Hello,

We supply installers of telephone and network cable. We need a plier-type hand tool that crimps 8P, 6P and 4P modular plugs, and also cuts and strips the cable. Installers change plug size many times a day and lose loose parts, so there should be none to swap.

The plugs follow IEC 60603-7 (8P) and TIA-1096 (6P, 4P). They are 11.68, 9.65 and 7.65 mm wide and 6.6 mm high at the contacts. The contacts sit at 1.02 mm pitch in slots 0.56 mm wide, and must finish at 6.02 ± 0.13 mm. Allow 700 N for an 8P plug: 500 N on the contacts and 200 N on the strain relief.

Half-made crimps are our main complaint. Over at least the last 2 mm of the crimping stroke the tool must not reopen until the crimp is finished, but a jam must be clearable by hand. An 8P crimp should need no more than 300 N at the handles, and 300 N on a jam must do no damage.

It should cut round cable up to 6 mm. It should score round jackets of 5 to 5.5 mm (wires about 4 mm across) and flat cable 2.3 to 2.5 mm thick (wires about 1 mm), without nicking the wires. Flat cable needs 6 mm stripped. A 12 mm finger must not pass through the cable opening to the blades.

For the tool pouch, keep it within 240 mm long, 95 mm across the open handles, 28 mm thick and 450 g. It will see damp vans and sites, and should last 10,000 plugs at about three squeezes each.

We expect 50,000 a year, as a mid-priced product. The maker is a sheet-metal hand-tool shop. It can pay for production tooling, but not for bodies machined from solid. Each tool can have a few minutes at a setting bench, with no matching of parts by hand.

Regards,
Purchasing

## Design

**What the tool must do**

The hardest case is the 8P plug: 700 N, with eight contacts finished inside a 0.26 mm band. The other is a jam with 300 N on the handles. With the hand 125 mm from the pivot and the dies 36.3 mm in front of it, a jam puts 300 × 125 / 36.3 ≈ 1,030 N on the die pins.

**Design decisions**

1. **One simple lever.** The crimp needs 700 × 36.3 / 125 ≈ 203 N before friction. A toggle linkage would lower that, but it adds pins and play to a height held to ±0.13 mm, and the 300 N limit doesn't call for it. The handles cross at the pivot and swing 12°, which moves the dies 7.4 mm.

2. **Three windows in one die block.** Exchangeable dies would be loose parts. The windows are 11.8, 9.8 and 7.8 mm wide, 0.12 to 0.15 mm over the plugs. A plug enters from the front, and the closed end of its latch notch sets its depth.

3. **Dies that hang on pins and guide each other.** Dies fixed to the jaws would tilt with them. I allow 1.15 mm of spring and play for 8P. At 22.3 mm from the pivot that is 3°, or 0.37 mm across the 7.14 mm contact row, more than the whole band. So the block hangs on a drive pin in the lever, the punch set hangs on a jaw pin in the frame, and the two slide on each other.

4. **Two guides far apart.** The 8P plug sits 14 mm off the line of the pins, so it tips the dies with 700 × 14 = 9.8 N·m.
   - One groove about 8 mm long would carry 1,225 N at each end. At friction 0.15 that adds 370 N of drag and takes the hand force to about 310 N.
   - A second guide, a post in a bridge of the block, spreads the couple over about 25 mm. That is 390 N a side and 118 N of drag.
   - The groove takes the 6P punch and the comb's 6P tongue, both 5.42 mm wide. Play is 0.06 mm in both guides.

5. **Teeth set for the loaded tool.** Shut and empty, the teeth stand 4.80, 5.20 and 5.30 mm from their anvils, closer than the crimp height by the expected spring. Parts will scatter, so the drive pin is an eccentric of 0.2 mm throw. It is turned until a trial plug gauges right, then riveted fast. Grinding teeth tool by tool would be the hand matching that the maker can't do.

6. **A stop away from the dies.** If the dies met, surplus grip would go through the teeth. Instead a lug on the lever meets a ground pad on the frame, 66 mm behind the pivot. It lies beside the blades, so it also fixes the stripping gaps.

7. **A ratchet that cannot be cheated.** A sector on the lever carries six teeth at 0.8° pitch. They span 4°, or 2.5 mm of die travel. The pawl's nose overlaps the tooth tips by about 1.6 mm, so it can't swing back through them. It comes free about 0.1° before the stop, with 0.11 mm to spare at the nose. The parts can use up more: 0.05 mm each for the pawl's hole, the sector's holes, its fit on the rivets, its teeth, the nose, the pawl's fit on its stud and the stud's in the frame, 0.04 mm for the pivot and 0.06 mm for the stop make 0.45 mm. So the pawl's stud is an eccentric too, and its throw of 0.35 mm brings the room to 0.46 mm. At its worst setting the nose still overlaps the teeth by 1.3 mm, more than their depth of 0.85 mm. A tab on the pawl lifts it out by hand after a jam.

8. **Folded channel handles.** Frame and lever are 2 mm C45 sheet, 12 mm wide over the handles. Solid bars of the same outline would add about 68 mm² × 220 mm of steel, some 117 g, and break the mass limit. The lever's cheeks step out over the frame at the pivot, then in again to hold the block.

9. **Blades between the handles.**
   - The cutter shears 1 mm past the ground edge of the frame's cheek.
   - Further in, a notch leaves 4.4 mm for round cable, and straight edges leave 1.25 mm for flat.
   - A tongue of the frame stops flat cable 6 mm behind the stripper.
   - The guard's slot is 8.8 mm wide at the blades. Steel sleeves under its screws clamp the stripper, so the clamping doesn't depend on the plastic.
   - Behind the blades the open handles alone would leave a gap of over 12 mm. An inner guard, riveted between the frame's cheeks, closes it and has an 8.8 mm slot of its own for the cable. It runs 14 mm past the blades toward the sector, and is thinner there to pass beside it.

10. **An opening stop at the jaw.** A heel on the lever meets a spur on the punch holder, only about 3.5 mm above the jaw pin's axis. The open dies therefore stay in their guides with little side load.

**Making, at 50,000 a year**

- Frame and lever: blanked, stepped, folded, drilled in line and hardened to 45 HRC; stop faces and anvil ground. Inside bend radius 3 mm, and round reliefs where the backs end.
- Die block: investment cast 42CrMo4 at 30 HRC; groove milled, windows and post slot broached. No quench follows, so the sizes stay.
- Punch holder, punch plate and comb: pressed C45, copper brazed, then drilled in line, hardened and ground as one set. Tenons and pegs locate them in the furnace.
- Sector and pawl: sintered steel, with holes and teeth formed in the die.
- Blades: 420 stainless, bevelled on one side.
- Pivot and jaw pins: headed 42CrMo4, ground. Drive pin: 16MnCr5, case-hardened where the block swings, with a soft tail for riveting.
- Rivets, pawl stud and sleeves: cold-headed C10C.
- Springs: formed from spring wire.
- Guards: moulded ABS. Grips: moulded TPE, one mould for both handles.
- Bought: M2.5 pan-head screws and E-clips.

**Assembly**

1. Braze and finish the punch set.
2. Rivet the inner guard into the frame. Hook the pawl spring into the pawl. Hang the pawl on its stud in the frame, and rivet the sector into the lever.
3. Thread the lever over the jaw; fit the pivot pin and clip. Turn the pawl's stud until the pawl, moved by hand, frees just before the stop, then rivet the stud.
4. Grease the guides. Fit the block, punch set, jaw pin and clip.
5. Fit the drive pin, set it on a trial 8P plug and rivet its tail.
6. Rivet in the return spring; its rivet in the frame also takes the pawl spring's other hook.
7. Screw on the cutter, then the stripper and guard, with a 1.25 mm shim between the shut edges.
8. Warm the grips and push them on.

**Check against the brief**

- Three plugs, no loose parts: met.
- Crimp height 6.02 ± 0.13 mm: to be tested. The aim is 5.95 mm with a plug in place; the teeth heights need confirming on real plugs.
- 300 N for 8P: estimated 280 N with greased guides, to be tested. Missed with dry guides, at 315 to 350 N, so the tool must be kept greased: its instructions call for grease in the groove and on the post every month. The 30,000 squeezes must show whether that is often enough. The buyer must be asked if installers will do it; if not, the guides need a dry-film coating.
- No reopening over the last 2 mm: met for the empty dies, 2.5 mm. On an 8P plug 1.15 mm of that is spring and play, which leaves about 1.4 mm: missed, and the sector needs two more teeth, with a slot in the frame's back to clear them when the tool is shut. Jam release: not shown. The tab must tilt the pawl past 42° while the handles are squeezed to unload it; its force and finger room are to be worked out.
- 300 N on a jam: to be tested. The worst spots are the lever's rear arm and the relief where its back ends, estimated at 820 to 930 MPa against a yield of about 1,260. The guide post is also highly stressed, and the pawl and teeth take 300 × 125 / 88.9 ≈ 420 N when the hand lets go; these stresses have to be worked out before release.
- Cutting 6 mm cable: met for room, with 7.9 mm between anvil and guard and over 10 mm of blade opening. Cut quality is to be tested: side play can hold the cutter up to about 0.5 mm off its anvil, so the 0.2 mm gaps between the cheeks at the pivot must be shimmed closer.
- Stripping: gaps of 4.4 and 1.25 mm clear the 4 and 1 mm wires, and the stop is at 6 mm: met for the sizes. Scoring without nicks is to be tested on real cable.
- 12 mm finger: met from the front, where the slot is 8.8 mm wide below its flared entry. Missed at the slot's open end: the shut cutter stands 0.7 mm out past the guard, which must be made longer there. Met from behind, where the inner guard's slot is as wide, and the open tool leaves at most about 11 mm between that guard and the sector.
- Size: met. 215 mm long when shut, 82 mm across the open handles, 24.5 mm thick.
- Mass: met by calculation at about 400 g. I aimed at 350 g; the long guide, the 4 mm punch plate and, with some 5 g, the inner guard cost the difference.
- 10,000 plugs, or 30,000 squeezes: to be tested. The return spring is estimated at some 50,000 strokes. The lever sees about 770 to 870 MPa at every 8P squeeze of 280 N, so its fatigue life must be calculated too.
- Damp: blackened, oiled steel; to be tested.
- Setting bench: time to be tested. No matching by hand: to be tested. With a fixed stud, a tool whose pawl frees late would need its lug dressed. The eccentric stud gives 0.46 mm of room for 0.45 mm of scatter, but hardening may move the holes by more than the 0.05 mm I allow, so they must be measured on the first parts, and the throw enlarged if they do.
- Mid price: not costed; quotes for parts and tooling are needed first.

design.py (build123d, millimetres) builds the pieces and their assembly, and ends with product, the parts list, where each made piece names the folder of its shop programs. Its other words: bodies: what moves as one, the first standing still; joins: how the copies of a body hold; joints: a tree, each at 0 in the pose drawn; after: joints that move first; stops: copies that meet at the end of a range; loops: pins that close a linkage; springs: their two ends; order: each copy with the way it comes from, and how far; show: about six seconds of the product at work; stands: false if it is held, hung or bolted down; yearly: how many are made in a year; spec: the ratings, loads, sizes and flows of such a product; turn: leaves its place by turning. Part 1 of 2:

FILE: design.py
from collections import namedtuple
from math import acos, atan2, cos, degrees, hypot, radians, sin, tan

from build123d import *


# Pieces are drawn as they lie in the shut tool, with z = 0 in its middle plane. The handles and what they
# carry have their origin on the pivot; the die pieces have it halfway between the drive pin and the jaw pin.
# An outline is a list of corners (x, y, radius).
SWING = 12  # of the lever, from open to shut
MID = 12.4  # middle plane over the floor
PLAY = 0.2  # between faces that pass each other
PLATE = 2.5  # comb, sector and pawl
DRAFT = 1.5


def polar(radius, angle, centre=(0, 0)):
    return centre[0] + radius * cos(radians(angle)), centre[1] + radius * sin(radians(angle))


def turned(point, angle):
    return Vector(point).rotate(Axis.Z, angle)


# Pins, rivets and screws
PIN_X, PIN_Y = 36.3, 15.8  # drive pin; the jaw pin mirrors it
PIVOT_D, PIVOT_HEAD, PIN_D, PIN_HEAD, HEAD_H, PIN_PLAY = 6, 7.5, 4, 6, 1.2, 0.04
# The drive pin is an eccentric, drawn at mid setting: it is turned until a trial plug gauges right, then riveted fast
THROW, JOURNAL_D = 0.2, 4.5
JOURNAL_AT = (PIN_X - THROW, PIN_Y)
PIVOT_CLIP, PIN_CLIP = (5, 11, 0.7), (3.2, 7, 0.6)  # E-clips to DIN 6799: groove, outside, thickness
RIVET_D, RIVET_HOLE, RIVET_HEAD, RIVET_PROUD = 3, 3.1, 4.4, 0.2
STUD_D, STUD_HOLE, STUD_HEAD, DIMPLE_D = 4, 4.1, 6, 2.6  # a stud carries the pawl; its tail is set like a rivet
# The stud is an eccentric too, drawn at mid setting: it is turned by its slot until the pawl frees just before the stop
STUD_THROW, STUD_TURN, SEAT_D, SEAT_HOLE, DRIVER_SLOT = 0.35, 128, 4.8, 4.9, (4, 0.8, 1)
SCREW_D, SCREW_HOLE = 2.5, 2.7
PAWL_AT, TIE_AT = (-93.2, 6.8), (-27, -11.2)
STUD_AT = polar(-STUD_THROW, STUD_TURN, PAWL_AT)
SECTOR_RIVETS = [(-73, -12.8), (-94, -12.8)]
FRAME_ANCHOR, LEVER_ANCHOR = (-110.5, 14.5), (-102, -14.5)  # rivets for the springs
FRAME_RIVETS, LEVER_RIVETS = [FRAME_ANCHOR], [LEVER_ANCHOR, TIE_AT, *SECTOR_RIVETS]
GUARD_SCREWS, CUTTER_SCREWS = [(-56, 11.2), (-32.5, 11.2)], [(-57.5, -7), (-41, -7)]
SLEEVE = (4, SCREW_HOLE, 3)  # in the guard, so that its screws clamp the stripper through steel

# The lever's lug meets a pad of the frame's front cheek. This stop ends the stroke, fixes the stripping gap and takes the hand's surplus.
STOP_Y, LUG_LEFT, LUG_RIGHT, PAD_LEFT, PAD_RIGHT = 1, -68.3, -64.5, -69.5, -62
RAMP_L, RAMP_DEPTH = 1, 0.6  # beside the lug the pad is bevelled, and lifts the cutter's corner onto the cheek if the lever is pushed aside

# Blades, bevelled in front only. At the slot's mouth the cutter's flat back shears past the ground edge of the frame's cheek.
# Further in it leaves gaps to the stripper: a notch for round cable of 5 to 5.5, and a straight edge for flat cable.
BLADE, BEVEL, BLADE_LEFT, BLADE_END, STRIP_Y = 1, 20, -64, -34.7, 1.4
ANVIL_Y, CUT_LAP, STRIP_GAP, STRIP_SET = 2.4, 1, 1.25, 0.8  # a shim between the shut edges sets the stripper in its slots
NOTCH_X, NOTCH_D, NOTCH_FLARE = -50.4, 4.4, 20
NOTCH_APEX = STRIP_Y - NOTCH_D / 2 - NOTCH_D / 2 / sin(radians(NOTCH_FLARE))
FLAT_Y, CUT_Y = STRIP_Y - STRIP_GAP, ANVIL_Y + CUT_LAP
CUTTER_EDGE = [(BLADE_END, FLAT_Y, 0), (NOTCH_X + (FLAT_Y - NOTCH_APEX) * tan(radians(NOTCH_FLARE)), FLAT_Y, 0), (NOTCH_X, NOTCH_APEX, NOTCH_D / 2),
               (NOTCH_X - (CUT_Y - NOTCH_APEX) * tan(radians(NOTCH_FLARE)), CUT_Y, 0), (BLADE_LEFT, CUT_Y, 0)]
CUTTER = [(BLADE_LEFT, -11.3, 0.8), (BLADE_END, -11.3, 0.8), *CUTTER_EDGE]
STRIPPER_EDGE = [(-52, STRIP_Y, 0), (BLADE_END, STRIP_Y, 0)]
STRIPPER = [(-61, 6.6, 0.8), (-52, 6.6, 0.8), *STRIPPER_EDGE, (BLADE_END, 5, 0.8), (-28.7, 5, 0.8), (-28.7, 14.5, 0.8), (-61, 14.5, 2.5)]

# Handles: channels folded from sheet
SHEET, HALF, BACK = 2, 6, 20.5  # thickness, half the outside width, outside of the back
BEND_R = 3  # the least that C45 bears
INSIDE, FOLD = HALF - SHEET, BACK - SHEET - BEND_R  # inner face of a cheek, and where its flat ends
TAIL, TAIL_LIP, LIP, TAPER_END = -150, 14, 10, -116  # the steel in the grips: its end, and its inner edge, which tapers
TANG = [(TAIL, FOLD, 0), (TAIL, TAIL_LIP, 1), (TAPER_END, LIP, 0),
        *[c for x in (-111, -105) for c in ((x - 4, LIP, 0), (x, LIP - 0.8, 0), (x, LIP, 0))]]  # barbs hold the grip
FRAME_BACK_END, LEVER_BACK_END, RELIEF_R = -17.5, -23.5, 2  # each back ends in a round relief; the lever's lies clear of its step
STEP, STEP_ANGLE = SHEET + PLAY, 30  # the lever's cheeks step out over the frame and in again
JOGGLES = [(-17.3, 8, 1), (12.4, 0, -1)]  # x, slant, out or in
LEVER_HALF = HALF + STEP
ARM_R, THROAT, JAW_TOP, JAW_LOW, JAW_END = 5.8, 10.5, -10.8, -20.2, 41.3
FRAME_HANDLE = [*TANG, (-100.5, LIP, 1), (-96, 2.1, 4.5), (-88.7, 2.1, 4.5), (-88.7, 8.5, 1), (-74, 8.5, 1)]
FRAME_JAW = [(-11, 0.4, 2), (-8.3, -19.5, 4), (-2, -23.7, 8), (16.5, -23, 1.5), (18.7, JAW_LOW, 1.5), (JAW_END, JAW_LOW, 4.6), (JAW_END, JAW_TOP, 4.6),
             (THROAT, JAW_TOP, 4), (THROAT, -2, 10), (2, 18.5, 8), (-12, 18.5, 2), (-14.5, FOLD, 2), (FRAME_BACK_END, FOLD, 0)]
BLADE_SEAT = [(PAD_LEFT, STOP_Y, 1), (PAD_RIGHT, STOP_Y, 0.5), (PAD_RIGHT, ANVIL_Y, 0.5), (-33.5, ANVIL_Y, 0.7), (-33.5, 0.8, 0.7)]
# A tongue of the rear cheek is stepped in, and stops flat cable at the strip length for 6P and 4P plugs; round cable passes beside it
STRIP_L, TONGUE_LEFT, TONGUE_RIGHT, TONGUE_END, TONGUE_R = 6, -47.5, -37.3, -3, 1
TONGUE_ROOT, TONGUE_ANGLE, RELIEF_Y = 7.8, 45, 9.5
TONGUE_STEP = HALF + INSIDE - STRIP_L


def frame_rear(tongue_end, radius=0):
    return [*FRAME_HANDLE, (-72, 4, 1), (-56.3, 4, 1), (-56.3, 0.3, 1), (-52.9, 0.3, 1.5), (-52.9, RELIEF_Y, 3), (TONGUE_LEFT, RELIEF_Y, 1.5),
            (TONGUE_LEFT, tongue_end, radius), (TONGUE_RIGHT, tongue_end, radius), (TONGUE_RIGHT, RELIEF_Y, 1.5), (-33.5, RELIEF_Y, 2.5), (-30, 0.8, 2), *FRAME_JAW]


FRAME_FRONT = FRAME_HANDLE + BLADE_SEAT + FRAME_JAW
# The opening stop lies behind the jaw: a heel of the lever's rear cheek meets a spur of the punch holder, flat and nearly in line with the jaw pin,
# so that the dies stay in their guide however the eccentric is set
LEVER_LOW, HEEL_TOP, SPUR_LOW = -19.3, -5, -16.5
HEEL = [(THROAT, HEEL_TOP, 10), (THROAT - (HEEL_TOP - LEVER_LOW) * tan(radians(SWING / 2)), LEVER_LOW, 2)]
SPUR_X = turned((THROAT - PIN_X, HEEL_TOP - PIN_Y), SWING / 2).X
LEVER_FRONT, LEVER_REAR = (
    [*[(x, -y, r) for x, y, r in TANG], (-100, -LIP, 1), (-98, -8.5, 1), (-71.5, -8.5, 1), (LUG_LEFT, STOP_Y, 0.8), (LUG_RIGHT, STOP_Y, 0.8), (LUG_RIGHT, -4, 1),
     (-33.5, -4, 2), (-33.5, -0.6, 1), (-15.3, -0.1, 3), (-8, 22.3, 12), (PIN_X + ARM_R, PIN_Y + ARM_R, 5.7), (PIN_X + ARM_R, PIN_Y - ARM_R, 5.7),
     (THROAT, PIN_Y - ARM_R, 7), *corner, (-16, LEVER_LOW, 3), (-19.2, -FOLD, 4.8), (LEVER_BACK_END, -FOLD, 0)] for corner in ([(THROAT, LEVER_LOW, 14)], HEEL))

# Dies for modular plugs: 8P 11.68 wide (IEC 60603-7), 6P 9.65 and 4P 7.65 (TIA-1096); all 6.6 high at the contacts, which are 1.02 apart
# and are crimped to 6.02 +/- 0.13. The dies don't meet. Under 87.5 N a contact, the play of pins and guide and the spring of jaws and punch set
# hold the teeth back by about "give", so they stand that much taller: on a plug the contacts are at height before the ratchet lets go, and the stop
# comes near CRIMP. A softer plug's own ribs meet the floors between the teeth at 5.9
Nest = namedtuple("Nest", "x width anvil height over_contacts notch_width notch_depth punch contacts give")
NESTS = [Nest(-14, 11.8, 2.8, 8.1, 8.6, 6.3, 3.6, 6.6, 8, 1.15),
         Nest(0, 9.8, 1.8, 6.8, 7, 6.3, 3.3, 5.42, 6, 0.75),
         Nest(11, 7.8, 1.8, 6.8, 4.6, 5.2, 3.3, 3.8, 4, 0.65)]
CRIMP, CONTACT_PITCH, CONTACT_ROOM, LEAD_IN = 5.95, 1.02, 1.1, 0.4
TOOTH_W, TOOTH_H = 0.32, 0.7  # for the plug's slots of 0.56
TIPS = [n.anvil - CRIMP + n.give for n in NESTS]
COMB_W = [(n.contacts - 1) * CONTACT_PITCH + TOOTH_W for n in NESTS]
# The block is guided at two places far apart: a bridge between the arms takes the tip of the punch plate's post,
# and a groove on the line of the pins takes the 6P punch and the comb's 6P tongue, which are ground to one width
PUNCH_T, POST_X, POST_W, POST_TOP, BRIDGE_Y, RIB_Y, GUIDE_PLAY, FACE_PLAY = 4, -25.5, 6, 19, 8.5, -8.4, 0.06, 0.12
UNDERSIDE, BLOCK_LEFT, BLOCK_RIGHT, BLOCK_TOP, BLOCK_EDGE_R = -10, -22.2, 16.7, 21.3, 0.5
GROOVES = [(RIB_Y, -HALF), (UNDERSIDE, PUNCH_T / 2 + FACE_PLAY)]  # mouth and floor: between the ribs, and in the body
BLOCK_FOOT = [(BLOCK_LEFT, UNDERSIDE, 1.5), (BLOCK_RIGHT, UNDERSIDE, 4), (BLOCK_RIGHT, BLOCK_TOP, 7)]
BLOCK_WEB = [*BLOCK_FOOT, (-3, BLOCK_TOP, 6), (-31, POST_TOP, 1.5), (-31, BRIDGE_Y, 1), (BLOCK_LEFT, BRIDGE_Y, 0)]  # between the arms
BLOCK_FACE = [*BLOCK_FOOT, (3.5, BLOCK_TOP, 0), (6.6, 18.5, 4), (6.6, 9.4, 6), (-8.2, 8, 0.8), (-8.2, NESTS[0].anvil, 0), (BLOCK_LEFT, NESTS[0].anvil, 1)]
BLOCK_POCKET, POCKET_DEPTH = [(8.5, 7.5, 1.5), (14.5, 7.5, 1.5), (14.5, 19, 4.5), (8.5, 19, 1.5)], 9.5
WEB_HOLE = [(-20, 10, 2), (-5, 10.5, 2), (-5, 18.5, 2), (-20, 17.3, 2)]
BOSS_W, BOSS_TOP, BOSS_GAP = 9.6, 8, 0.4  # anvil over the 8P jacket punch; the arms stay clear of it when the tool is open
LEDGE = [(-9.5, RIB_Y, 0.5), (8, RIB_Y, 0.5), (8, NESTS[1].anvil, 0), (15.3, NESTS[1].anvil, 0), (15.3, 7, 1.5), (-9.5, 7, 0)]  # the ribs, and the anvil over the comb
LEDGE_Z, PLUG_NOSE = -12.3, -10.8  # the latch notches end there and set the plug's depth
PUNCH_TIP, PUNCH_NOSE, PUNCH_BEVEL, JACKET_PUNCH_TIP, ROOT_R, SHOULDER = -1.5, 2, 15, -0.9, 0.5, UNDERSIDE - 0.8
HOLDER_SHEET, HOLDER_R, FLOOR = 1.8, 2.7, -22.3  # the least radius that C45 bears
HOLDER_LEFT, HOLDER_RIGHT, FRONT_RIGHT = NESTS[0].x - NESTS[0].punch / 2, 13.7, 16
HOLDER_HALF, HOLDER_FOLD, HOLDER_BACK = HALF + PLAY + HOLDER_SHEET, FLOOR + HOLDER_R, FLOOR - HOLDER_SHEET
HOLDER_REAR = [(HOLDER_LEFT, HOLDER_FOLD, 0), (HOLDER_LEFT, SPUR_LOW, 1), (SPUR_X, SPUR_LOW, 1), (SPUR_X, SHOULDER, 1),
               (HOLDER_RIGHT, SHOULDER, 2.5), (HOLDER_RIGHT, HOLDER_FOLD, 0)]
HOLDER_FRONT = [(HOLDER_LEFT, HOLDER_FOLD, 0), (HOLDER_LEFT, JACKET_PUNCH_TIP, 1), (HOLDER_LEFT + NESTS[0].punch, JACKET_PUNCH_TIP, 1),
                (HOLDER_LEFT + NESTS[0].punch, UNDERSIDE, 0.8), (13, UNDERSIDE, 2), (FRONT_RIGHT, -11.2, 1), (FRONT_RIGHT, -19.4, 0.8), (HOLDER_RIGHT, HOLDER_FOLD, 0)]
# Notches in the ends of the holder's floor locate the punch plate's tenons, and pegs on its rear wall the comb. The three are copper brazed,
# and only then drilled in line for the jaw pin, hardened and ground
JAW_HOLE = 4.05
TENON_L, PEGS, PEG_D, PEG_H, BRAZE_GAP = 6, [(-12, -15.2), (8.5, -15.2)], 3, 1, 0.05
COMB_Z = -HOLDER_HALF - PLATE


def tongue(x, width, root, tip, radius, root_radius=ROOT_R):
    return [(x + width / 2, root, root_radius), (x + width / 2, tip, radius), (x - width / 2, tip, radius), (x - width / 2, root, root_radius)]


PUNCH_PLATE = [(-24, FLOOR + 2, 8), (HOLDER_LEFT, HOLDER_BACK, 3),
               *tongue((HOLDER_LEFT + HOLDER_RIGHT) / 2, HOLDER_RIGHT - HOLDER_LEFT - 2 * TENON_L, HOLDER_BACK, FLOOR, 0)[::-1],
               (HOLDER_RIGHT, HOLDER_BACK, 1), (HOLDER_RIGHT + 0.5, SHOULDER, 0.5),
               *[c for n in NESTS[::-1] for c in tongue(n.x, n.punch, SHOULDER, PUNCH_TIP, 0.5)],  # the 8P one sets the plug's second relief, on the wires
               *tongue(POST_X, POST_W, SHOULDER, POST_TOP, 1, 2)[:3], (POST_X - POST_W / 2, BRIDGE_Y - 1, 0), (-32, -13, 6)]
COMB = [(-21.8, UNDERSIDE, 1), (-21.8, -17, 2), (-15.5, -20.3, 2), (HOLDER_RIGHT, -20.3, 3), (HOLDER_RIGHT, UNDERSIDE, 0.4),
        *[c for n, width, tip in [*zip(NESTS, COMB_W, TIPS)][::-1] for c in tongue(n.x, width, UNDERSIDE, tip, 0)]]

# Ratchet: the nose is too long to swing back through the teeth, and comes free behind the last one, 0.1 degrees before the stop.
# The tips lie on an arc about the pivot; their places and the steep flank's width are in degrees
TEETH, TOOTH_R, TOOTH_DEPTH, LAST_TOOTH, TOOTH_STEP, FLANK, TIP_R = 6, 88.9, 0.85, 173.1, 0.8, 0.12, 0.15
SAW = [(*polar(radius, LAST_TOOTH - k * TOOTH_STEP + past), TIP_R) for k in range(TEETH) for radius, past in ((TOOTH_R - TOOTH_DEPTH, FLANK), (TOOTH_R, 0))]
SECTOR = [(-98.6, -8.2, 4.5), (-98.6, -17.4, 4.5), (-68.4, -17.4, 4.5), (-68.4, -8.2, 4.5), (-79.2, -8.2, 1), (-79.5, -6, 10), (-81.3, 3, 20), (-82.3, 15, 2), (-86.3, 17.7, 0.8),
          *SAW[:0:-1], (-86.3, 9.6, 1), (-86.5, 5.3, 2), (-89, 3.2, 2), (-90.5, -2.5, 8), (-93.6, -8.2, 0.5)]
HUB_D, HUB_W = 6.2, 2 * INSIDE - 0.1  # the sector's hubs, on which its rivets draw the cheeks tight
PAWL_W, PAWL_STEP = 2 * INSIDE - 0.3, -3.6  # the pawl fills the room between the lugs, and its tail is thinner from here on
NOSE_L, NOSE_R, NOSE_ROOT, NOSE_SPREAD, EYE_R, EYE_D = 6.6, 0.2, 3.7, 19, 6.5, 1.5
PAWL_TRAIL = 42  # its tilt while it rides on the teeth
NOSE_ANGLE = degrees(atan2(-PAWL_AT[1], -PAWL_AT[0]))  # at rest the nose points at the pivot, the eye at the spring's rivet
PULL_ANGLE = degrees(atan2(FRAME_ANCHOR[1] - PAWL_AT[1], FRAME_ANCHOR[0] - PAWL_AT[0]))
EYE = polar(EYE_R, PULL_ANGLE)
PAWL = [(*polar(NOSE_ROOT, NOSE_ANGLE - NOSE_SPREAD), 1), (*polar(NOSE_L, NOSE_ANGLE), NOSE_R), (*polar(NOSE_ROOT, NOSE_ANGLE + NOSE_SPREAD), 1),
        (2.2, 3.9, 2.5), (-8.2, 5.3, 2.2), (-8.5, -0.7, 3), (-11.4, -6.6, 1.2), (2, -3.7, 2.5)]

# Springs
WIRE, COIL_R, COIL_PITCH, COIL_AT = 1.2, 7.3, 1.6, (-132.3, 2.6)  # the return spring is drawn in the open tool
LOOP_R, LOOP_ANGLE, SPRING_Z, PRELOAD = 2.2, 270, -2.7, 12  # loops round the rivets; wound 12 degrees tighter than free
FRAME_KNEE, LEVER_KNEE, KNEE_R = (-124.6, 6.5), (-116.3, -6.5), 3  # in the grips the legs turn toward the pivot
PAWL_WIRE, PAWL_SPRING_D, PAWL_STRETCH, HOOK_ANGLE = 0.3, 3.8, 2, 200  # hooked through the pawl's eye and round the rivet
HOOK_AT = polar(EYE_R + EYE_D / 2 - PAWL_WIRE, PULL_ANGLE, PAWL_AT)
PAWL_SPRING_L = (Vector(FRAME_ANCHOR) - Vector(HOOK_AT)).length + RIVET_D / 2 + PAWL_WIRE

# Guard
GUARD_RIM, GUARD_SEAT, GUARD_ROOF, GUARD_TOP, GUARD_EDGE_R = HALF + 0.7, HALF + BLADE, 9.5, 12, 1.2
GUARD_LEFT, GUARD_RIGHT, SLOT_END, SLOT_LOW, SLOT_HIGH, FLARE_W, FLARE_DEPTH = -63.3, -21.8, -33.8, -5.5, 3.3, 4.5, 1.4
GUARD = [(GUARD_LEFT, -14.5, 3), (GUARD_RIGHT, -14.5, 9), (GUARD_RIGHT, 20.3, 8), (-58.3, 20.3, 1.5), (GUARD_LEFT, 12.5, 6),
         (GUARD_LEFT, SLOT_HIGH, 2.5), (SLOT_END, SLOT_HIGH, 0.5), (SLOT_END, SLOT_LOW, 2), (GUARD_LEFT, SLOT_LOW, 1.5)]
GUARD_BOSS, GUARD_BORE = 7.6, 5.4
# Room behind it for the stripper, for the cutter and its screws, and to keep the wall even
GUARD_ROOMS = [([(-70, 0, 0), (-28, 0, 0), (-28, 16.5, 0), (-70, 16.5, 0)], GUARD_SEAT + 2 * PLAY),
               ([(-70, -20, 0), (-31.5, -20, 0), (-31.5, -12.5, 0), (-23.8, -12.5, 7), (-23.8, SLOT_HIGH, 0), (-70, SLOT_HIGH, 0)], GUARD_ROOF),
               ([(-61.5, 5, 1), (-32, 5, 1), (-32, 0, 0), (-23.8, 0, 0), (-23.8, 18.5, 6), (-57.3, 18.5, 1), (-61.5, 12, 4)], GUARD_ROOF)]

# The inner guard lies between the frame's cheeks and keeps fingers off the blades from behind. Left of its step it is thinner, to pass beside the sector
INNER_BACK, INNER_THIN, INNER_FRONT, INNER_STEP, INNER_SLOT_LEFT = 0.6, 1.9, 3.4, -66.5, -64
INNER_RIVETS = [(-64, 9), (-25, 11.5)]
INNER_GUARD = [(-78, -8.5, 1), (-68.5, -8.5, 0.5), (-68.5, -14.5, 1.5), (-29.5, -14.5, 2), (-29.5, 7.5, 2), (-21.5, 7.5, 2), (-21.5, 15, 2), (-78, 15, 2)]
INNER_SLOT = [(INNER_SLOT_LEFT, SLOT_LOW, 1.5), (SLOT_END, SLOT_LOW, 2), (SLOT_END, SLOT_HIGH, 0.5), (INNER_SLOT_LEFT, SLOT_HIGH, 0.5)]

# Grips. A section is: x at the height GRIP_Y, slant, inner side, back, half thickness, corner radius
GRIP_Y, GRIP_END, GRIP_BACK, GRIP_END_R = 16, -161.5, 24.5, 2.4
GRIP = [(x, slant, 8, GRIP_BACK, 8, 2.5) for x, slant in ((GRIP_END, 0), (-77, 12))]
FLANGE = [GRIP[1], (-75.2, 12, 7.5, 25.2, 8.5, 2.7), (-73.8, 12, 6.2, 28.2, 9.8, 3.4), (-72, 12, 5.6, 30.6, 10.5, 4), (-69.8, 13, 5.6, 31.5, 10.5, 4)]
FLANGE_FRONT = [FLANGE[-1], (-68.2, 15, 6.2, 29.8, 9.5, 3.4), (-66.6, 17, 7, 26.4, 8.5, 2.8), (-65.3, 20, 7.8, 22.5, 7.6, 2.2)]

GRIP_WALL, GRIP_TIGHT, GRIP_SLOT = 2.5, 0.6, 7  # tight across the channel
GRIP_ROOM = 2 * HALF - GRIP_TIGHT
GRIP_SLOTS = [(-148.5, GRIP_SLOT), (-101, GRIP_ROOM)]  # from x, width
RIBS, RIB_PITCH, FIRST_RIB, RIB_W, RIB_L, RIB_H = 16, 3.75, -149, 2, 10, 0.3


def outline(corners, z=0):
    with BuildSketch(Plane.XY.offset(z)) as sketch:
        with BuildLine():
            FilletPolyline([c[:2] for c in corners], radius=[c[2] for c in corners], close=True)
        make_face()
    face = sketch.sketch.face()
    return face if face.normal_at().Z > 0 else -face


def plate(corners, thickness, holes):
    """A flat blank that stands on z = 0; holes are (place, diameter)."""
    with BuildPart() as part:
        extrude(outline(corners), thickness)
        for place, d in holes:
            with Locations(place):
                Hole(d / 2)
    return part.part


def round_piece(profile):
    with BuildPart() as part:
        revolve(Plane.XZ.location * outline(profile), Axis.Z)
    return part.part


def tube(outside, bore, length):
    with BuildPart() as part:
        with BuildSketch():
            Circle(outside / 2)
            Circle(bore / 2, mode=Mode.SUBTRACT)
        extrude(amount=length)
    return part.part


def fold(x0, x1, back, half, sheet, radius):
    """The back of a channel with its two bends, from x0 to x1."""
    way, outer = (1 if back > 0 else -1), radius + sheet
    with BuildPart() as part:
        with BuildSketch(Plane.YZ.offset(x0)):
            with Locations((back - way * 2 * outer, 0)):
                RectangleRounded(4 * outer, 2 * half, outer)
                RectangleRounded(4 * outer - 2 * sheet, 2 * (half - sheet), radius, mode=Mode.SUBTRACT)
            with Locations((back - way * outer / 2, 0)):
                Rectangle(outer, 2 * half, mode=Mode.INTERSECT)
        extrude(amount=x1 - x0)
    return part.part


def handle_back(end, way):
    with BuildPart() as back:
        add(fold(TAIL, end + RELIEF_R, way * BACK, HALF, SHEET, BEND_R))
        extrude(outline([(end, way * FOLD, RELIEF_R), (0, way * FOLD, 0), (0, way * 2 * FOLD, 0), (end, way * 2 * FOLD, 0)]), BACK, both=True, mode=Mode.SUBTRACT)
    return back.part

def handle_holes(rivets, tail, screws):
    """The pivot and the rivets go through both cheeks, and a stud's tail through the rear one; screws are tapped in the front one, as deep as a nut."""
    Hole(PIVOT_D / 2, LEVER_HALF)
    with Locations(*[Pos(*place, HALF) for place in rivets], *[Pos(*place, -HALF) * Rot(180, 0, 0) for place in [*rivets, tail]]):
        CounterSinkHole(RIVET_HOLE / 2, RIVET_HEAD / 2, SHEET, 90)
    with Locations(*[(*place, HALF) for place in screws]):
        Hole(SCREW_D / 2, SHEET)


def make_frame():
    low, lead = SHEET / 2 - HALF, (BEND_R + SHEET / 2) * tan(radians(TONGUE_ANGLE / 2))
    knee = TONGUE_ROOT - lead - TONGUE_STEP / tan(radians(TONGUE_ANGLE))
    with BuildPart() as frame:
        add(handle_back(FRAME_BACK_END, 1))
        extrude(outline(FRAME_FRONT, INSIDE), SHEET)
        extrude(outline(frame_rear(TONGUE_ROOT), -HALF), SHEET)
        with BuildSketch(Plane.YZ.offset(TONGUE_LEFT)):
            with BuildLine():
                FilletPolyline((RELIEF_Y, low), (TONGUE_ROOT - lead, low), (knee, low + TONGUE_STEP), (TONGUE_END, low + TONGUE_STEP), radius=BEND_R + SHEET / 2)
            trace(line_width=SHEET)
        extrude(amount=TONGUE_RIGHT - TONGUE_LEFT, dir=(1, 0, 0))
        fillet(frame.edges(Select.LAST).filter_by(Axis.Z).group_by(Axis.Y)[0], TONGUE_R)
        with BuildSketch(Plane.YZ.offset(LUG_RIGHT)):
            Polygon((STOP_Y, HALF - RAMP_DEPTH), (STOP_Y + RAMP_L, HALF), (STOP_Y, HALF), align=None)
        extrude(amount=PAD_RIGHT - LUG_RIGHT, mode=Mode.SUBTRACT)
        handle_holes([*FRAME_RIVETS, *INNER_RIVETS], STUD_AT, GUARD_SCREWS)
        with Locations((*STUD_AT, HALF)):
            CounterSinkHole(SEAT_HOLE / 2, STUD_HEAD / 2, SHEET, 90)
        with Locations((PIN_X, -PIN_Y)):
            Hole(PIN_D / 2)
    return frame.part


def make_lever():
    run, low = STEP / tan(radians(STEP_ANGLE)) / 2, HALF - SHEET / 2
    blanks = {side: extrude(outline(corners), side * 2 * HALF) for side, corners in ((1, LEVER_FRONT), (-1, LEVER_REAR))}
    with BuildPart() as lever:
        for side, blank in blanks.items():
            near, far = side * low, side * (low + STEP)
            for x, slant, way in JOGGLES:  # the cheek's middle surface, trimmed to the outline and thickened
                with BuildLine(Pos(x, 0) * Rot(0, 0, slant) * Plane.XZ.offset(30).location) as middle:
                    FilletPolyline((way * TAIL, near), (-way * run, near), (way * run, far), (way * 20, far), radius=BEND_R + SHEET / 2)
                for face in Shell.extrude(middle.wire(), turned((0, 80), slant)).faces():
                    thicken((face & blank).faces(), SHEET / 2, both=True)
        add(handle_back(LEVER_BACK_END, -1))
        handle_holes(LEVER_RIVETS, JOURNAL_AT, CUTTER_SCREWS)
        with Locations((*JOURNAL_AT, HALF)):
            Hole(JOURNAL_D / 2, SHEET)
    return lever.part


def window(nest, stock=0):
    half, over, low = nest.width / 2 - stock, nest.over_contacts / 2 - stock, nest.anvil - nest.height + stock
    side = [(half, nest.anvil - stock), (half, low), (over, low), (over, low - CONTACT_ROOM)]
    return [(nest.x + u, y, 0) for u, y in side] + [(nest.x - u, y, 0) for u, y in side[::-1]]


def latch_notch(nest, stock=0):
    x0, x1, low, top = nest.x - nest.notch_width / 2, nest.x + nest.notch_width / 2, nest.anvil - stock, nest.anvil + nest.notch_depth
    return [(x0, low, 0), (x1, low, 0), (x1, top, 0.5), (x0, top, 0.5)]


def groove(x, width, mouth):
    """In the block's rear, for a punch or the comb, with a lead-in"""
    side = [(width / 2 + LEAD_IN, mouth), (width / 2, mouth + LEAD_IN), (width / 2, PUNCH_TIP)]
    return [(x + u, y, 0) for u, y in side] + [(x - u, y, 0) for u, y in side[::-1]]


def boss_edge(x):
    """It runs along the lower edge of the open lever's arm."""
    return PIN_Y - ARM_R / cos(radians(SWING / 2)) + x * tan(radians(SWING / 2)) - BOSS_GAP


def make_die_block(stock=0):
    """With stock: the casting, before its windows and guides are cut and its hole is drilled."""
    x0, x1, anvil = NESTS[0].x - BOSS_W / 2, NESTS[0].x + BOSS_W / 2, NESTS[0].anvil
    with BuildPart() as block:
        extrude(outline(BLOCK_FACE), HALF, both=True)
        fillet(block.edges().group_by(Axis.Z)[-1], BLOCK_EDGE_R)
        extrude(outline(BLOCK_WEB), INSIDE - PLAY, both=True)
        extrude(outline([(x0, anvil, 0), (x1, anvil, 0), (x1, boss_edge(x1), 1.2), (x0, boss_edge(x0), 1.8)], LEDGE_Z), BOSS_TOP - LEDGE_Z)
        extrude(outline(LEDGE), LEDGE_Z)
        extrude(outline(BLOCK_POCKET, -HALF), POCKET_DEPTH, mode=Mode.SUBTRACT)
        extrude(outline(WEB_HOLE), INSIDE, both=True, mode=Mode.SUBTRACT)
        for nest in NESTS:
            extrude(outline(window(nest, stock)), LEDGE_Z, both=True, mode=Mode.SUBTRACT)
            extrude(outline(latch_notch(nest, stock), PLUG_NOSE), BOSS_TOP - PLUG_NOSE, mode=Mode.SUBTRACT)
            with BuildSketch(Plane.XZ.offset(stock - nest.anvil)), Locations((nest.x, HALF)):
                Trapezoid(nest.width + 2 * LEAD_IN, LEAD_IN + stock, 45, rotation=180, align=(Align.CENTER, Align.MIN))
            extrude(amount=nest.height - 2 * stock, mode=Mode.SUBTRACT)
        for nest, play in zip(NESTS, (2 * PLAY, GUIDE_PLAY - 2 * stock, 2 * PLAY)):
            for mouth, floor in GROOVES:
                extrude(outline(groove(nest.x, nest.punch + play, mouth), floor), LEDGE_Z - floor, mode=Mode.SUBTRACT)
        with BuildSketch(Plane.XZ.offset(-BRIDGE_Y)), Locations((POST_X, 0)):
            Rectangle(POST_W + GUIDE_PLAY - 2 * stock, PUNCH_T + FACE_PLAY - stock)
        extrude(amount=-BLOCK_TOP, mode=Mode.SUBTRACT)
        if not stock:
            with Locations((0, PIN_Y)):
                Hole(PIN_D / 2)
    return block.part


def make_punch_holder():
    with BuildPart() as holder:
        add(fold(HOLDER_LEFT, HOLDER_RIGHT, HOLDER_BACK, HOLDER_HALF, HOLDER_SHEET, HOLDER_R))
        extrude(outline(HOLDER_FRONT, HOLDER_HALF), -HOLDER_SHEET)
        extrude(outline(HOLDER_REAR, -HOLDER_HALF), HOLDER_SHEET)
        with Locations((0, -PIN_Y)):
            Hole(JAW_HOLE / 2)
        with Locations((HOLDER_LEFT, FLOOR), (HOLDER_RIGHT, FLOOR)):
            Box(2 * (TENON_L + BRAZE_GAP), 2 * HOLDER_SHEET, PUNCH_T + 2 * BRAZE_GAP, mode=Mode.SUBTRACT)
        for z, mode in ((0, Mode.ADD), (HOLDER_SHEET, Mode.SUBTRACT)):  # the pegs are half sheared
            with Locations(*[(*place, z - HOLDER_HALF - PEG_H / 2) for place in PEGS]):
                Cylinder(PEG_D / 2, PEG_H, mode=mode)
    return holder.part


def make_punch_plate():
    with BuildPart() as punches:
        add(plate(PUNCH_PLATE, PUNCH_T, [((0, -PIN_Y), JAW_HOLE)]))
        rise = (PUNCH_T - PUNCH_NOSE) / 2
        with BuildSketch(Plane.YZ.offset(HOLDER_LEFT)):
            for face, nose in ((0, rise), (PUNCH_T, PUNCH_T - rise)):
                Polygon((PUNCH_TIP, face), (PUNCH_TIP, nose), (PUNCH_TIP - rise / tan(radians(PUNCH_BEVEL)), face), align=None)
        extrude(amount=HOLDER_RIGHT - HOLDER_LEFT, dir=(1, 0, 0), mode=Mode.SUBTRACT)
    return punches.part


def make_contact_comb():
    with BuildPart() as comb:
        add(plate(COMB, PLATE, [((0, -PIN_Y), JAW_HOLE), *[(place, PEG_D + 2 * BRAZE_GAP) for place in PEGS]]))
        for nest, tip in zip(NESTS, TIPS):
            with Locations((nest.x, tip)), GridLocations(CONTACT_PITCH, 0, nest.contacts - 1, 1):
                Box(CONTACT_PITCH - TOOTH_W, 2 * TOOTH_H, 2 * PLATE, mode=Mode.SUBTRACT)
    return comb.part


def make_sector():
    with BuildPart() as sector:
        extrude(outline(SECTOR), PLATE / 2, both=True)
        with Locations(*SECTOR_RIVETS):
            Cylinder(HUB_D / 2, HUB_W)
            Hole(RIVET_HOLE / 2)
        fillet([e for e in sector.edges().filter_by(GeomType.CIRCLE).filter_by_position(Axis.Z, -PLATE, PLATE) if abs(e.radius - HUB_D / 2) < 0.01], ROOT_R)
    return sector.part


def make_pawl():
    with BuildPart() as pawl:
        extrude(outline(PAWL), PAWL_W / 2, both=True)
        for side in (1, -1):
            thinned = [(PAWL_STEP, side * PLATE / 2, ROOT_R), (PAWL_STEP, side * PAWL_W, 0), (-20, side * PAWL_W, 0), (-20, side * PLATE / 2, 0)]
            extrude(Plane.XZ.location * outline(thinned), 10, both=True, mode=Mode.SUBTRACT)
        Hole(STUD_HOLE / 2)
        with Locations(EYE):
            Hole(EYE_D / 2)
    return pawl.part


def blade(corners, screws, edge, setting=0):
    """The metal lies left of the edge, which is bevelled from the back face forward."""
    (x0, y0, _), (x1, y1, _) = edge[0], edge[-1]
    past = 5 if x1 > x0 else -5
    waste = [(x0 - past, y0, 0), *edge[1:-1], (x1 + past, y1, 0), (x1 + past, y1 - past, 0), (x0 - past, y1 - past, 0)]
    with BuildPart() as part:
        extrude(outline(corners), BLADE)
        with BuildSketch():
            with Locations(*screws):
                SlotOverall(SCREW_HOLE + setting, SCREW_HOLE, 90) if setting else Circle(SCREW_HOLE / 2)
        extrude(amount=BLADE, mode=Mode.SUBTRACT)
        loft([outline(waste), Pos(0, 0, BLADE) * offset(outline(waste), BLADE / tan(radians(BEVEL)), kind=Kind.INTERSECTION, mode=Mode.PRIVATE)], mode=Mode.SUBTRACT)
    return part.part


def make_cutter_blade():
    return blade(CUTTER, CUTTER_SCREWS, CUTTER_EDGE)


def make_stripper_blade():
    return blade(STRIPPER, GUARD_SCREWS, STRIPPER_EDGE, STRIP_SET)


def guard_rooms():
    with BuildPart() as rooms:
        for corners, top in GUARD_ROOMS:
            extrude(outline(corners, GUARD_RIM), top - GUARD_RIM, taper=2 * DRAFT)
        with Locations(*[(x, y, GUARD_SEAT) for x, y in GUARD_SCREWS]):
            Cylinder(GUARD_BOSS / 2, GUARD_TOP, align=(Align.CENTER, Align.CENTER, Align.MIN), mode=Mode.SUBTRACT)
    return rooms.part


def slot_flare(width, z):
    end, mouth = SLOT_END + 0.7 * width, GUARD_LEFT - 1
    return outline([(mouth, SLOT_LOW - width, 0), (end, SLOT_LOW - width, 2 + 0.7 * width), (end, SLOT_HIGH, 0), (mouth, SLOT_HIGH, 0)], z)


def make_guard():
    with BuildPart() as guard:
        extrude(outline(GUARD, GUARD_RIM), GUARD_TOP - GUARD_RIM, taper=DRAFT)
        fillet(guard.faces().sort_by(Axis.Z)[-1].edges(), GUARD_EDGE_R)
        loft([slot_flare(0.2, GUARD_TOP - FLARE_DEPTH), slot_flare(FLARE_W, GUARD_TOP + 0.1)], mode=Mode.SUBTRACT)
        add(guard_rooms(), mode=Mode.SUBTRACT)
        with Locations(*[(x, y, GUARD_TOP) for x, y in GUARD_SCREWS]):
            CounterBoreHole((SLEEVE[0] + PLAY) / 2, GUARD_BORE / 2, GUARD_TOP - GUARD_SEAT - SLEEVE[2])
    return guard.part


def make_inner_guard():
    with BuildPart() as guard:
        extrude(outline(INNER_GUARD, INNER_BACK), INNER_FRONT - INNER_BACK)  # shallow enough to leave the mould without draft
        extrude(outline([(-80, -20, 0), (INNER_STEP, -20, 0), (INNER_STEP, 20, 0), (-80, 20, 0)]), INNER_THIN, mode=Mode.SUBTRACT)
        extrude(outline(INNER_SLOT), HALF, mode=Mode.SUBTRACT)
        with Locations(*INNER_RIVETS):
            Cylinder(HUB_D / 2, HUB_W)
            Hole(RIVET_HOLE / 2)
    return guard.part

def grip_section(x, slant, inner, back, half, radius):
    lean = half * tan(radians(DRAFT))
    corners = [(inner, 0, 0), (inner + lean, half, radius), (back - lean, half, radius), (back, 0, 0), (back - lean, -half, radius), (inner + lean, -half, radius)]
    return Pos(x, GRIP_Y) * Rot(0, 0, -slant) * Plane.YZ.location * outline([((y - GRIP_Y) / cos(radians(slant)), z, r) for y, z, r in corners])


def grip_core():
    """The room for the channel, the hollow end behind it, and the slot along the inner side."""
    corner = (Align.MIN, Align.MIN, Align.CENTER)
    with BuildPart() as core:
        with BuildSketch(Plane.YZ.offset(TAIL)) as room:
            with Locations((LIP, 0)):
                Rectangle(BACK - LIP, GRIP_ROOM, align=corner[1:])
            fillet(room.vertices().group_by(Axis.X)[-1], BEND_R + SHEET)
        extrude(amount=-TAIL)
        extrude(outline([(TAIL, LIP, 0), (TAPER_END, LIP, 0), (TAIL, TAIL_LIP, 0)]), HALF, both=True, mode=Mode.SUBTRACT)
        with Locations((GRIP_END + GRIP_WALL, LIP)):
            Box(-GRIP_END - GRIP_WALL, BACK - LIP - 1, GRIP_SLOT, align=corner)
        for x, width in GRIP_SLOTS:
            with Locations((x, 0)):
                Box(-x, LIP, width, align=corner)
    return core.part


def make_grip():
    with BuildPart() as grip:
        loft([grip_section(*row) for row in GRIP], ruled=True)
        fillet(grip.faces().sort_by(Axis.X)[0].edges(), GRIP_END_R)
        for rows in (FLANGE, FLANGE_FRONT):
            loft([grip_section(*row) for row in rows])
        with BuildSketch(Plane.XZ.offset(-BACK)):
            with Locations(*[(FIRST_RIB + k * RIB_PITCH, 0) for k in range(RIBS)]):
                Ellipse(RIB_W / 2, RIB_L / 2)
        extrude(amount=BACK - GRIP_BACK - RIB_H)
        add(grip_core(), mode=Mode.SUBTRACT)
    return grip.part


def pin_profile(d, head, grip, clip):
    """(r, z, radius) from the head down, with z = 0 under the head, and a groove for the clip."""
    r, neck, low = (d - PIN_PLAY) / 2, clip[0] / 2, -grip - clip[2] - 0.05
    return [(0, HEAD_H, 0), (head / 2, HEAD_H, 0.7), (head / 2, 0, 0), (r, 0, 0), (r, -grip, 0), (neck, -grip, 0), (neck, low, 0),
            (r, low, 0), (r, low - 0.8, 0), (r - 0.3, low - 1.1, 0), (0, low - 1.1, 0)]


END_PLAY = 0.15  # under a pin's head and under its clip

PIVOT_PIN = pin_profile(PIVOT_D, PIVOT_HEAD, 2 * (LEVER_HALF + END_PLAY), PIVOT_CLIP)
JAW_PIN = pin_profile(PIN_D, PIN_HEAD, HOLDER_HALF - COMB_Z + 2 * END_PLAY, PIN_CLIP)
RIVET_END = [(RIVET_D / 2, HALF - (RIVET_HEAD - RIVET_D) / 2, 0), (RIVET_HEAD / 2, HALF, 0), (RIVET_HEAD / 2 - RIVET_PROUD, HALF + RIVET_PROUD, 0), (0, HALF + RIVET_PROUD, 0)]
SET_END = [(r, -z, 0) for r, z, _ in RIVET_END[::-1]]
STUD_BODY = [(RIVET_D / 2, INSIDE, 0), (SEAT_D / 2, INSIDE, 0), (SEAT_D / 2, HALF - (STUD_HEAD - SEAT_D) / 2, 0),
             (STUD_HEAD / 2, HALF, 0), (STUD_HEAD / 2 - RIVET_PROUD, HALF + RIVET_PROUD, 0),
             (DIMPLE_D / 2, HALF + RIVET_PROUD, 0), (DIMPLE_D / 2 - 2 * RIVET_PROUD, HALF - RIVET_PROUD, 0), (0, HALF - RIVET_PROUD, 0)]
DRIVE_HEAD = [((JOURNAL_D - PIN_PLAY) / 2, HALF, 0), (PIN_HEAD / 2, HALF, 0), (PIN_HEAD / 2, HALF + HEAD_H, 0.7), (0, HALF + HEAD_H, 0)]


def make_pivot_pin():
    return round_piece(PIVOT_PIN)


def make_drive_pin():
    with BuildPart() as pin:
        add(round_piece([*SET_END, (RIVET_D / 2, INSIDE, 0), (DRIVE_HEAD[0][0], INSIDE, 0), *DRIVE_HEAD]))
        with Locations((THROW, 0)):
            Cylinder((PIN_D - PIN_PLAY) / 2, 2 * INSIDE)
    return pin.part


def make_jaw_pin():
    return round_piece(JAW_PIN)


def make_rivet():
    return round_piece(SET_END + RIVET_END)


def make_stud():
    with BuildPart() as stud:
        add(round_piece(SET_END + STUD_BODY))
        with Locations((STUD_THROW, 0)):
            Cylinder(STUD_D / 2, 2 * INSIDE)
        with Locations((0, 0, HALF)):
            Box(*DRIVER_SLOT, mode=Mode.SUBTRACT)
    return stud.part


def make_sleeve():
    return tube(*SLEEVE)


def leg(bend, following):
    """The straight between two bends: its length, and the direction in which its ends lie from their centres."""
    reach = Vector(following[0]) - Vector(bend[0])
    side = degrees(acos((bend[1] - following[1]) / reach.length))
    return reach.length * sin(radians(side)), degrees(atan2(reach.Y, reach.X)) - side


# The return spring's bends as (centre, radius): loop, knee, coil, knee, loop
BENDS = [(tuple(turned(centre, side * SWING / 2))[:2], radius) for centre, side, radius in
         ((FRAME_ANCHOR, -1, LOOP_R), (FRAME_KNEE, -1, KNEE_R), (COIL_AT, 0, COIL_R), (LEVER_KNEE, 1, KNEE_R), (LEVER_ANCHOR, 1, LOOP_R))]
LEGS, LEG_ANGLES = zip(*map(leg, BENDS, BENDS[1:]))
STARTS = [LEG_ANGLES[0] - LOOP_ANGLE, *LEG_ANGLES]
SWEEPS = [*[(b - a) % 360 for a, b in zip(STARTS, STARTS[1:])], LOOP_ANGLE]
COIL_ANGLE = 360 + SWEEPS[2]
COIL_RISE = COIL_PITCH * COIL_ANGLE / 360


def make_return_spring():
    with BuildPart() as spring:
        for z, bends, legs in ((0, (0, 1), (0, 1)), (COIL_RISE, (3, 4), (2, 3))):
            with BuildLine(Plane.XY.offset(z)) as end:
                for b, k in zip(bends, legs):
                    CenterArc(*BENDS[b], STARTS[b], SWEEPS[b])
                    PolarLine(polar(BENDS[k][1], LEG_ANGLES[k], BENDS[k][0]), LEGS[k], LEG_ANGLES[k] + 90)
            with BuildSketch(end.wire() ^ 0):
                Circle(WIRE / 2)
            sweep(path=end.wire())
        coil = Pos(COIL_AT) * Rot(0, 0, STARTS[2]) * Wire([Edge.make_helix(COIL_PITCH, COIL_RISE, COIL_R)])
        with BuildSketch(Plane(coil @ 0, z_dir=turned((0, 1), STARTS[2]))):
            Circle(WIRE / 2)
        sweep(path=coil, is_frenet=True)
    return spring.part


def make_pawl_spring():
    r, hook_l = (PAWL_SPRING_D - PAWL_WIRE) / 2, PAWL_SPRING_D - PAWL_WIRE / 2
    with BuildPart() as spring:
        add(Pos(0, 0, hook_l) * tube(PAWL_SPRING_D, PAWL_SPRING_D - 2 * PAWL_WIRE, PAWL_SPRING_L - 2 * hook_l))
        for plane in (Plane.XZ, Plane((0, 0, PAWL_SPRING_L), x_dir=(0, 1, 0), z_dir=(-1, 0, 0))):
            with BuildLine(plane) as hook:
                Line((r, hook_l), (r, PAWL_SPRING_D / 2))
                CenterArc((0, PAWL_SPRING_D / 2), r, 0, -HOOK_ANGLE)
            with BuildSketch(hook.wire() ^ 0):
                Circle(PAWL_WIRE / 2 - 0.01)  # just inside the tube's end face
            sweep(path=hook.wire())
    return spring.part


def pan_screw(length):
    """ISO 7045 M2.5"""
    with BuildPart() as screw:
        add(round_piece([(0, 2.1, 0), (1.4, 2.1, 0), (2.5, 1, 1), (2.5, 0, 0), (1.25, 0, 0), (1.25, 0.3 - length, 0), (0.95, -length, 0), (0, -length, 0)]))
        with BuildSketch(Plane.XY.offset(2.1)):
            Rectangle(2.8, 0.7)
            Rectangle(0.7, 2.8)
        extrude(amount=-1.2, mode=Mode.SUBTRACT)
    return screw.part


def e_clip(neck, outside, thickness):
    with BuildPart() as clip:
        add(tube(outside, neck, thickness))
        Box(outside, 0.84 * neck, 2 * thickness, align=(Align.MIN, Align.CENTER, Align.CENTER), mode=Mode.SUBTRACT)
    return clip.part


DRIVE_OPEN = polar(hypot(PIN_X, PIN_Y), degrees(atan2(PIN_Y, PIN_X)) + SWING / 2)  # the drive pin in the open tool
LIFT = DRIVE_OPEN[1] - PIN_Y  # half the die's travel
ON_FRAME, ON_LEVER = Pos(0, 0, MID) * Rot(0, 0, -SWING / 2), Pos(0, 0, MID) * Rot(0, 0, SWING / 2)
ON_BLOCK, ON_HOLDER = Pos(DRIVE_OPEN[0], LIFT, MID), Pos(DRIVE_OPEN[0], -LIFT, MID)
AT_DRIVE, AT_JAW = ON_BLOCK * Pos(0, PIN_Y), ON_HOLDER * Pos(0, -PIN_Y)

if __name__ == "__main__":
    rivet, sleeve, grip, guard_screw, blade_screw = make_rivet(), make_sleeve(), make_grip(), pan_screw(6), pan_screw(3)
    assembly = Compound(children=[
        ON_FRAME * make_frame(),  # Frame-1
        ON_LEVER * make_lever(),  # Lever-1
        ON_BLOCK * make_die_block(),  # Die block-1
        ON_HOLDER * make_punch_holder(),  # Punch holder-1
        ON_HOLDER * Pos(0, 0, -PUNCH_T / 2) * make_punch_plate(),  # Punch plate-1
        ON_HOLDER * Pos(0, 0, COMB_Z) * make_contact_comb(),  # Contact comb-1
        ON_FRAME * Pos(0, 0, LEVER_HALF + END_PLAY) * make_pivot_pin(),  # Pivot pin-1
        ON_LEVER * Pos(JOURNAL_AT) * make_drive_pin(),  # Drive pin-1
        AT_JAW * Pos(0, 0, HOLDER_HALF + END_PLAY) * make_jaw_pin(),  # Jaw pin-1
        ON_FRAME * Pos(0, 0, -LEVER_HALF - END_PLAY - PIVOT_CLIP[2]) * e_clip(*PIVOT_CLIP),  # Pivot clip-1
        AT_JAW * Pos(0, 0, COMB_Z - END_PLAY - PIN_CLIP[2]) * Rot(0, 0, 90) * e_clip(*PIN_CLIP),  # Pin clip-1
        ON_LEVER * make_sector(),  # Sector-1
        ON_FRAME * Pos(PAWL_AT) * make_pawl(),  # Pawl-1
        ON_FRAME * Pos(STUD_AT) * Rot(0, 0, STUD_TURN) * make_stud(),  # Stud-1
        *[ON_FRAME * Pos(place) * rivet for place in FRAME_RIVETS],  # Rivet
        *[ON_LEVER * Pos(place) * rivet for place in LEVER_RIVETS],  # Rivet
        *[ON_FRAME * Pos(place) * rivet for place in INNER_RIVETS],  # Rivet
        Pos(0, 0, MID + SPRING_Z) * make_return_spring(),  # Return spring-1
        ON_FRAME * Pos(HOOK_AT) * Rot(0, 0, PULL_ANGLE) * Rot(0, 90, 0) * make_pawl_spring(),  # Pawl spring-1
        ON_LEVER * Pos(0, 0, HALF) * make_cutter_blade(),  # Cutter blade-1
        ON_FRAME * Pos(0, 0, HALF) * make_stripper_blade(),  # Stripper blade-1
        ON_FRAME * make_guard(),  # Guard-1
        ON_FRAME * make_inner_guard(),  # Inner guard-1
        *[ON_FRAME * Pos(*place, GUARD_SEAT) * sleeve for place in GUARD_SCREWS],  # Sleeve
        *[ON_FRAME * Pos(*place, GUARD_SEAT + SLEEVE[2]) * guard_screw for place in GUARD_SCREWS],  # Guard screw
        *[ON_LEVER * Pos(*place, HALF + BLADE) * blade_screw for place in CUTTER_SCREWS],  # Blade screw
        ON_FRAME * grip,  # Grip-1
        ON_LEVER * Rot(180, 0, 0) * grip,  # Grip-2
    ])


def made(folder, material, finish="blackened steel", **more):
    return {"folder": folder, "material": material, "finish": finish, **more}


def at(place, x=0, y=0, z=0):
    return list((place * Pos(x, y, z)).position)


def put(way, travel, *copies):
    return [{"put": [copy], "from": way, "travel": travel} for copy in copies]


UP, DOWN, LEFT, RIGHT, NEAR, FAR = [0, 0, 1], [0, 0, -1], [-1, 0, 0], [1, 0, 0], [0, -1, 0], [0, 1, 0]
# One full cycle as (lever, pawl, seconds): the sector tips the pawl, passes it at the stop, and trails it the other way on opening.
CYCLE = [(4.3, 0, 0.9), (6, 28, 0.4), (7.2, PAWL_TRAIL, 0.4), (SWING - 0.1, PAWL_TRAIL, 1.5), (SWING - 0.05, 0, 0.1), (SWING, 0, 0.6),
         (9.9, 0, 0.3), (8.2, -30, 0.4), (7.2, -PAWL_TRAIL, 0.2), (2.5, -PAWL_TRAIL, 0.8), (2.2, 0, 0.1), (0, 0, 0.4)]
product = {
    "name": "Ratcheting crimper for 8P, 6P and 4P modular plugs",
    "yearly": 50000,
    "pieces": {
        "Frame": made("frame", "steel C45"),
        "Lever": made("lever", "steel C45"),
        "Die block": made("die_block", "alloy steel 42CrMo4"),
        "Punch holder": made("punch_holder", "steel C45"),
        "Punch plate": made("punch_plate", "steel C45"),
        "Contact comb": made("contact_comb", "steel C45"),
        "Sector": made("sector", "sintered steel"),
        "Pawl": made("pawl", "sintered steel"),
        "Pivot pin": made("pivot_pin", "alloy steel 42CrMo4"),
        "Drive pin": made("drive_pin", "case-hardening steel 16MnCr5", set=True),
        "Jaw pin": made("jaw_pin", "alloy steel 42CrMo4"),
        "Rivet": made("rivet", "cold-heading steel C10C", set=True),
        "Stud": made("stud", "cold-heading steel C10C", set=True),
        "Sleeve": made("sleeve", "cold-heading steel C10C"),
        "Return spring": made("return_spring", "spring steel", flexible=True),
        "Pawl spring": made("pawl_spring", "spring steel"),
        "Cutter blade": made("cutter_blade", "stainless steel 420", "stainless steel"),
        "Stripper blade": made("stripper_blade", "stainless steel 420", "stainless steel"),
        "Guard": made("guard", "ABS", "#d09410 plastic"),
        "Inner guard": made("inner_guard", "ABS", "#d09410 plastic"),
        "Grip": made("grip", "TPE", "#3a3a3d plastic"),
        "Guard screw": {"bought": "ISO7045 M2.5x6", "finish": "zinc steel"},
        "Blade screw": {"bought": "ISO7045 M2.5x3", "finish": "zinc steel"},
        "Pivot clip": {"bought": "DIN6799 5", "finish": "blackened steel"},
        "Pin clip": {"bought": "DIN6799 3.2", "finish": "blackened steel"},
    },
    "bodies": {
        "frame": ["Frame-1"],
        "lever": ["Lever-1", "Sector-1", "Drive pin-1", *[f"Rivet-{k}" for k in range(2, 6)], "Cutter blade-1", "Blade screw-1", "Blade screw-2", "Grip-2"],
        "block": ["Die block-1"],
        "holder": ["Punch holder-1", "Punch plate-1", "Contact comb-1", "Jaw pin-1", "Pin clip-1"],
        "pawl": ["Pawl-1"],
    },
    "joins": [*[[copy, "Frame-1", "stake"] for copy in ("Rivet-1", "Rivet-6", "Rivet-7", "Stud-1")],
              *[[copy, "Lever-1", "stake"] for copy in ("Drive pin-1", *[f"Rivet-{k}" for k in range(2, 6)])],
              *[[copy, "Punch holder-1", "braze"] for copy in ("Punch plate-1", "Contact comb-1")],
              ["Grip-1", "Frame-1", "snap"], ["Grip-2", "Lever-1", "snap"]],  # pushed on tight, over barbs that sink into the soft lips
    "joints": [
        # The sector itself tips the pawl over
        {"name": "squeeze", "type": "hinge", "on": "frame", "moves": "lever", "at": at(ON_FRAME), "axis": DOWN, "range": [0, SWING], "after": {"pawl": PAWL_TRAIL}},
        {"name": "block swing", "type": "hinge", "on": "lever", "moves": "block", "at": at(AT_DRIVE), "axis": UP, "range": [0, SWING / 2]},
        {"name": "crimp", "type": "slide", "on": "block", "moves": "holder", "at": at(AT_JAW), "axis": FAR, "range": [0, 2 * LIFT]},
        # The pawl has no stop: its spring centres it, and the teeth or its tab swing it this far
        {"name": "pawl", "type": "hinge", "on": "frame", "moves": "pawl", "at": at(ON_FRAME, *PAWL_AT), "axis": UP, "range": [-45, 45]},
    ],
    "loops": [{"between": ["frame", "holder"], "at": at(AT_JAW), "axis": UP}],
    "stops": [{"joint": "squeeze", "at": 0, "between": ["Lever-1", "Punch holder-1"]}, {"joint": "squeeze", "at": SWING, "between": ["Lever-1", "Frame-1"]}],
    "springs": [{"copy": "Return spring-1", "from": ["frame", at(ON_FRAME, *FRAME_ANCHOR, SPRING_Z)], "to": ["lever", at(ON_LEVER, *LEVER_ANCHOR, SPRING_Z + COIL_RISE)]},
                {"copy": "Pawl spring-1", "from": ["pawl", at(ON_FRAME, *HOOK_AT)], "to": ["frame", at(ON_FRAME, *polar(PAWL_SPRING_L, PULL_ANGLE, HOOK_AT))]}],
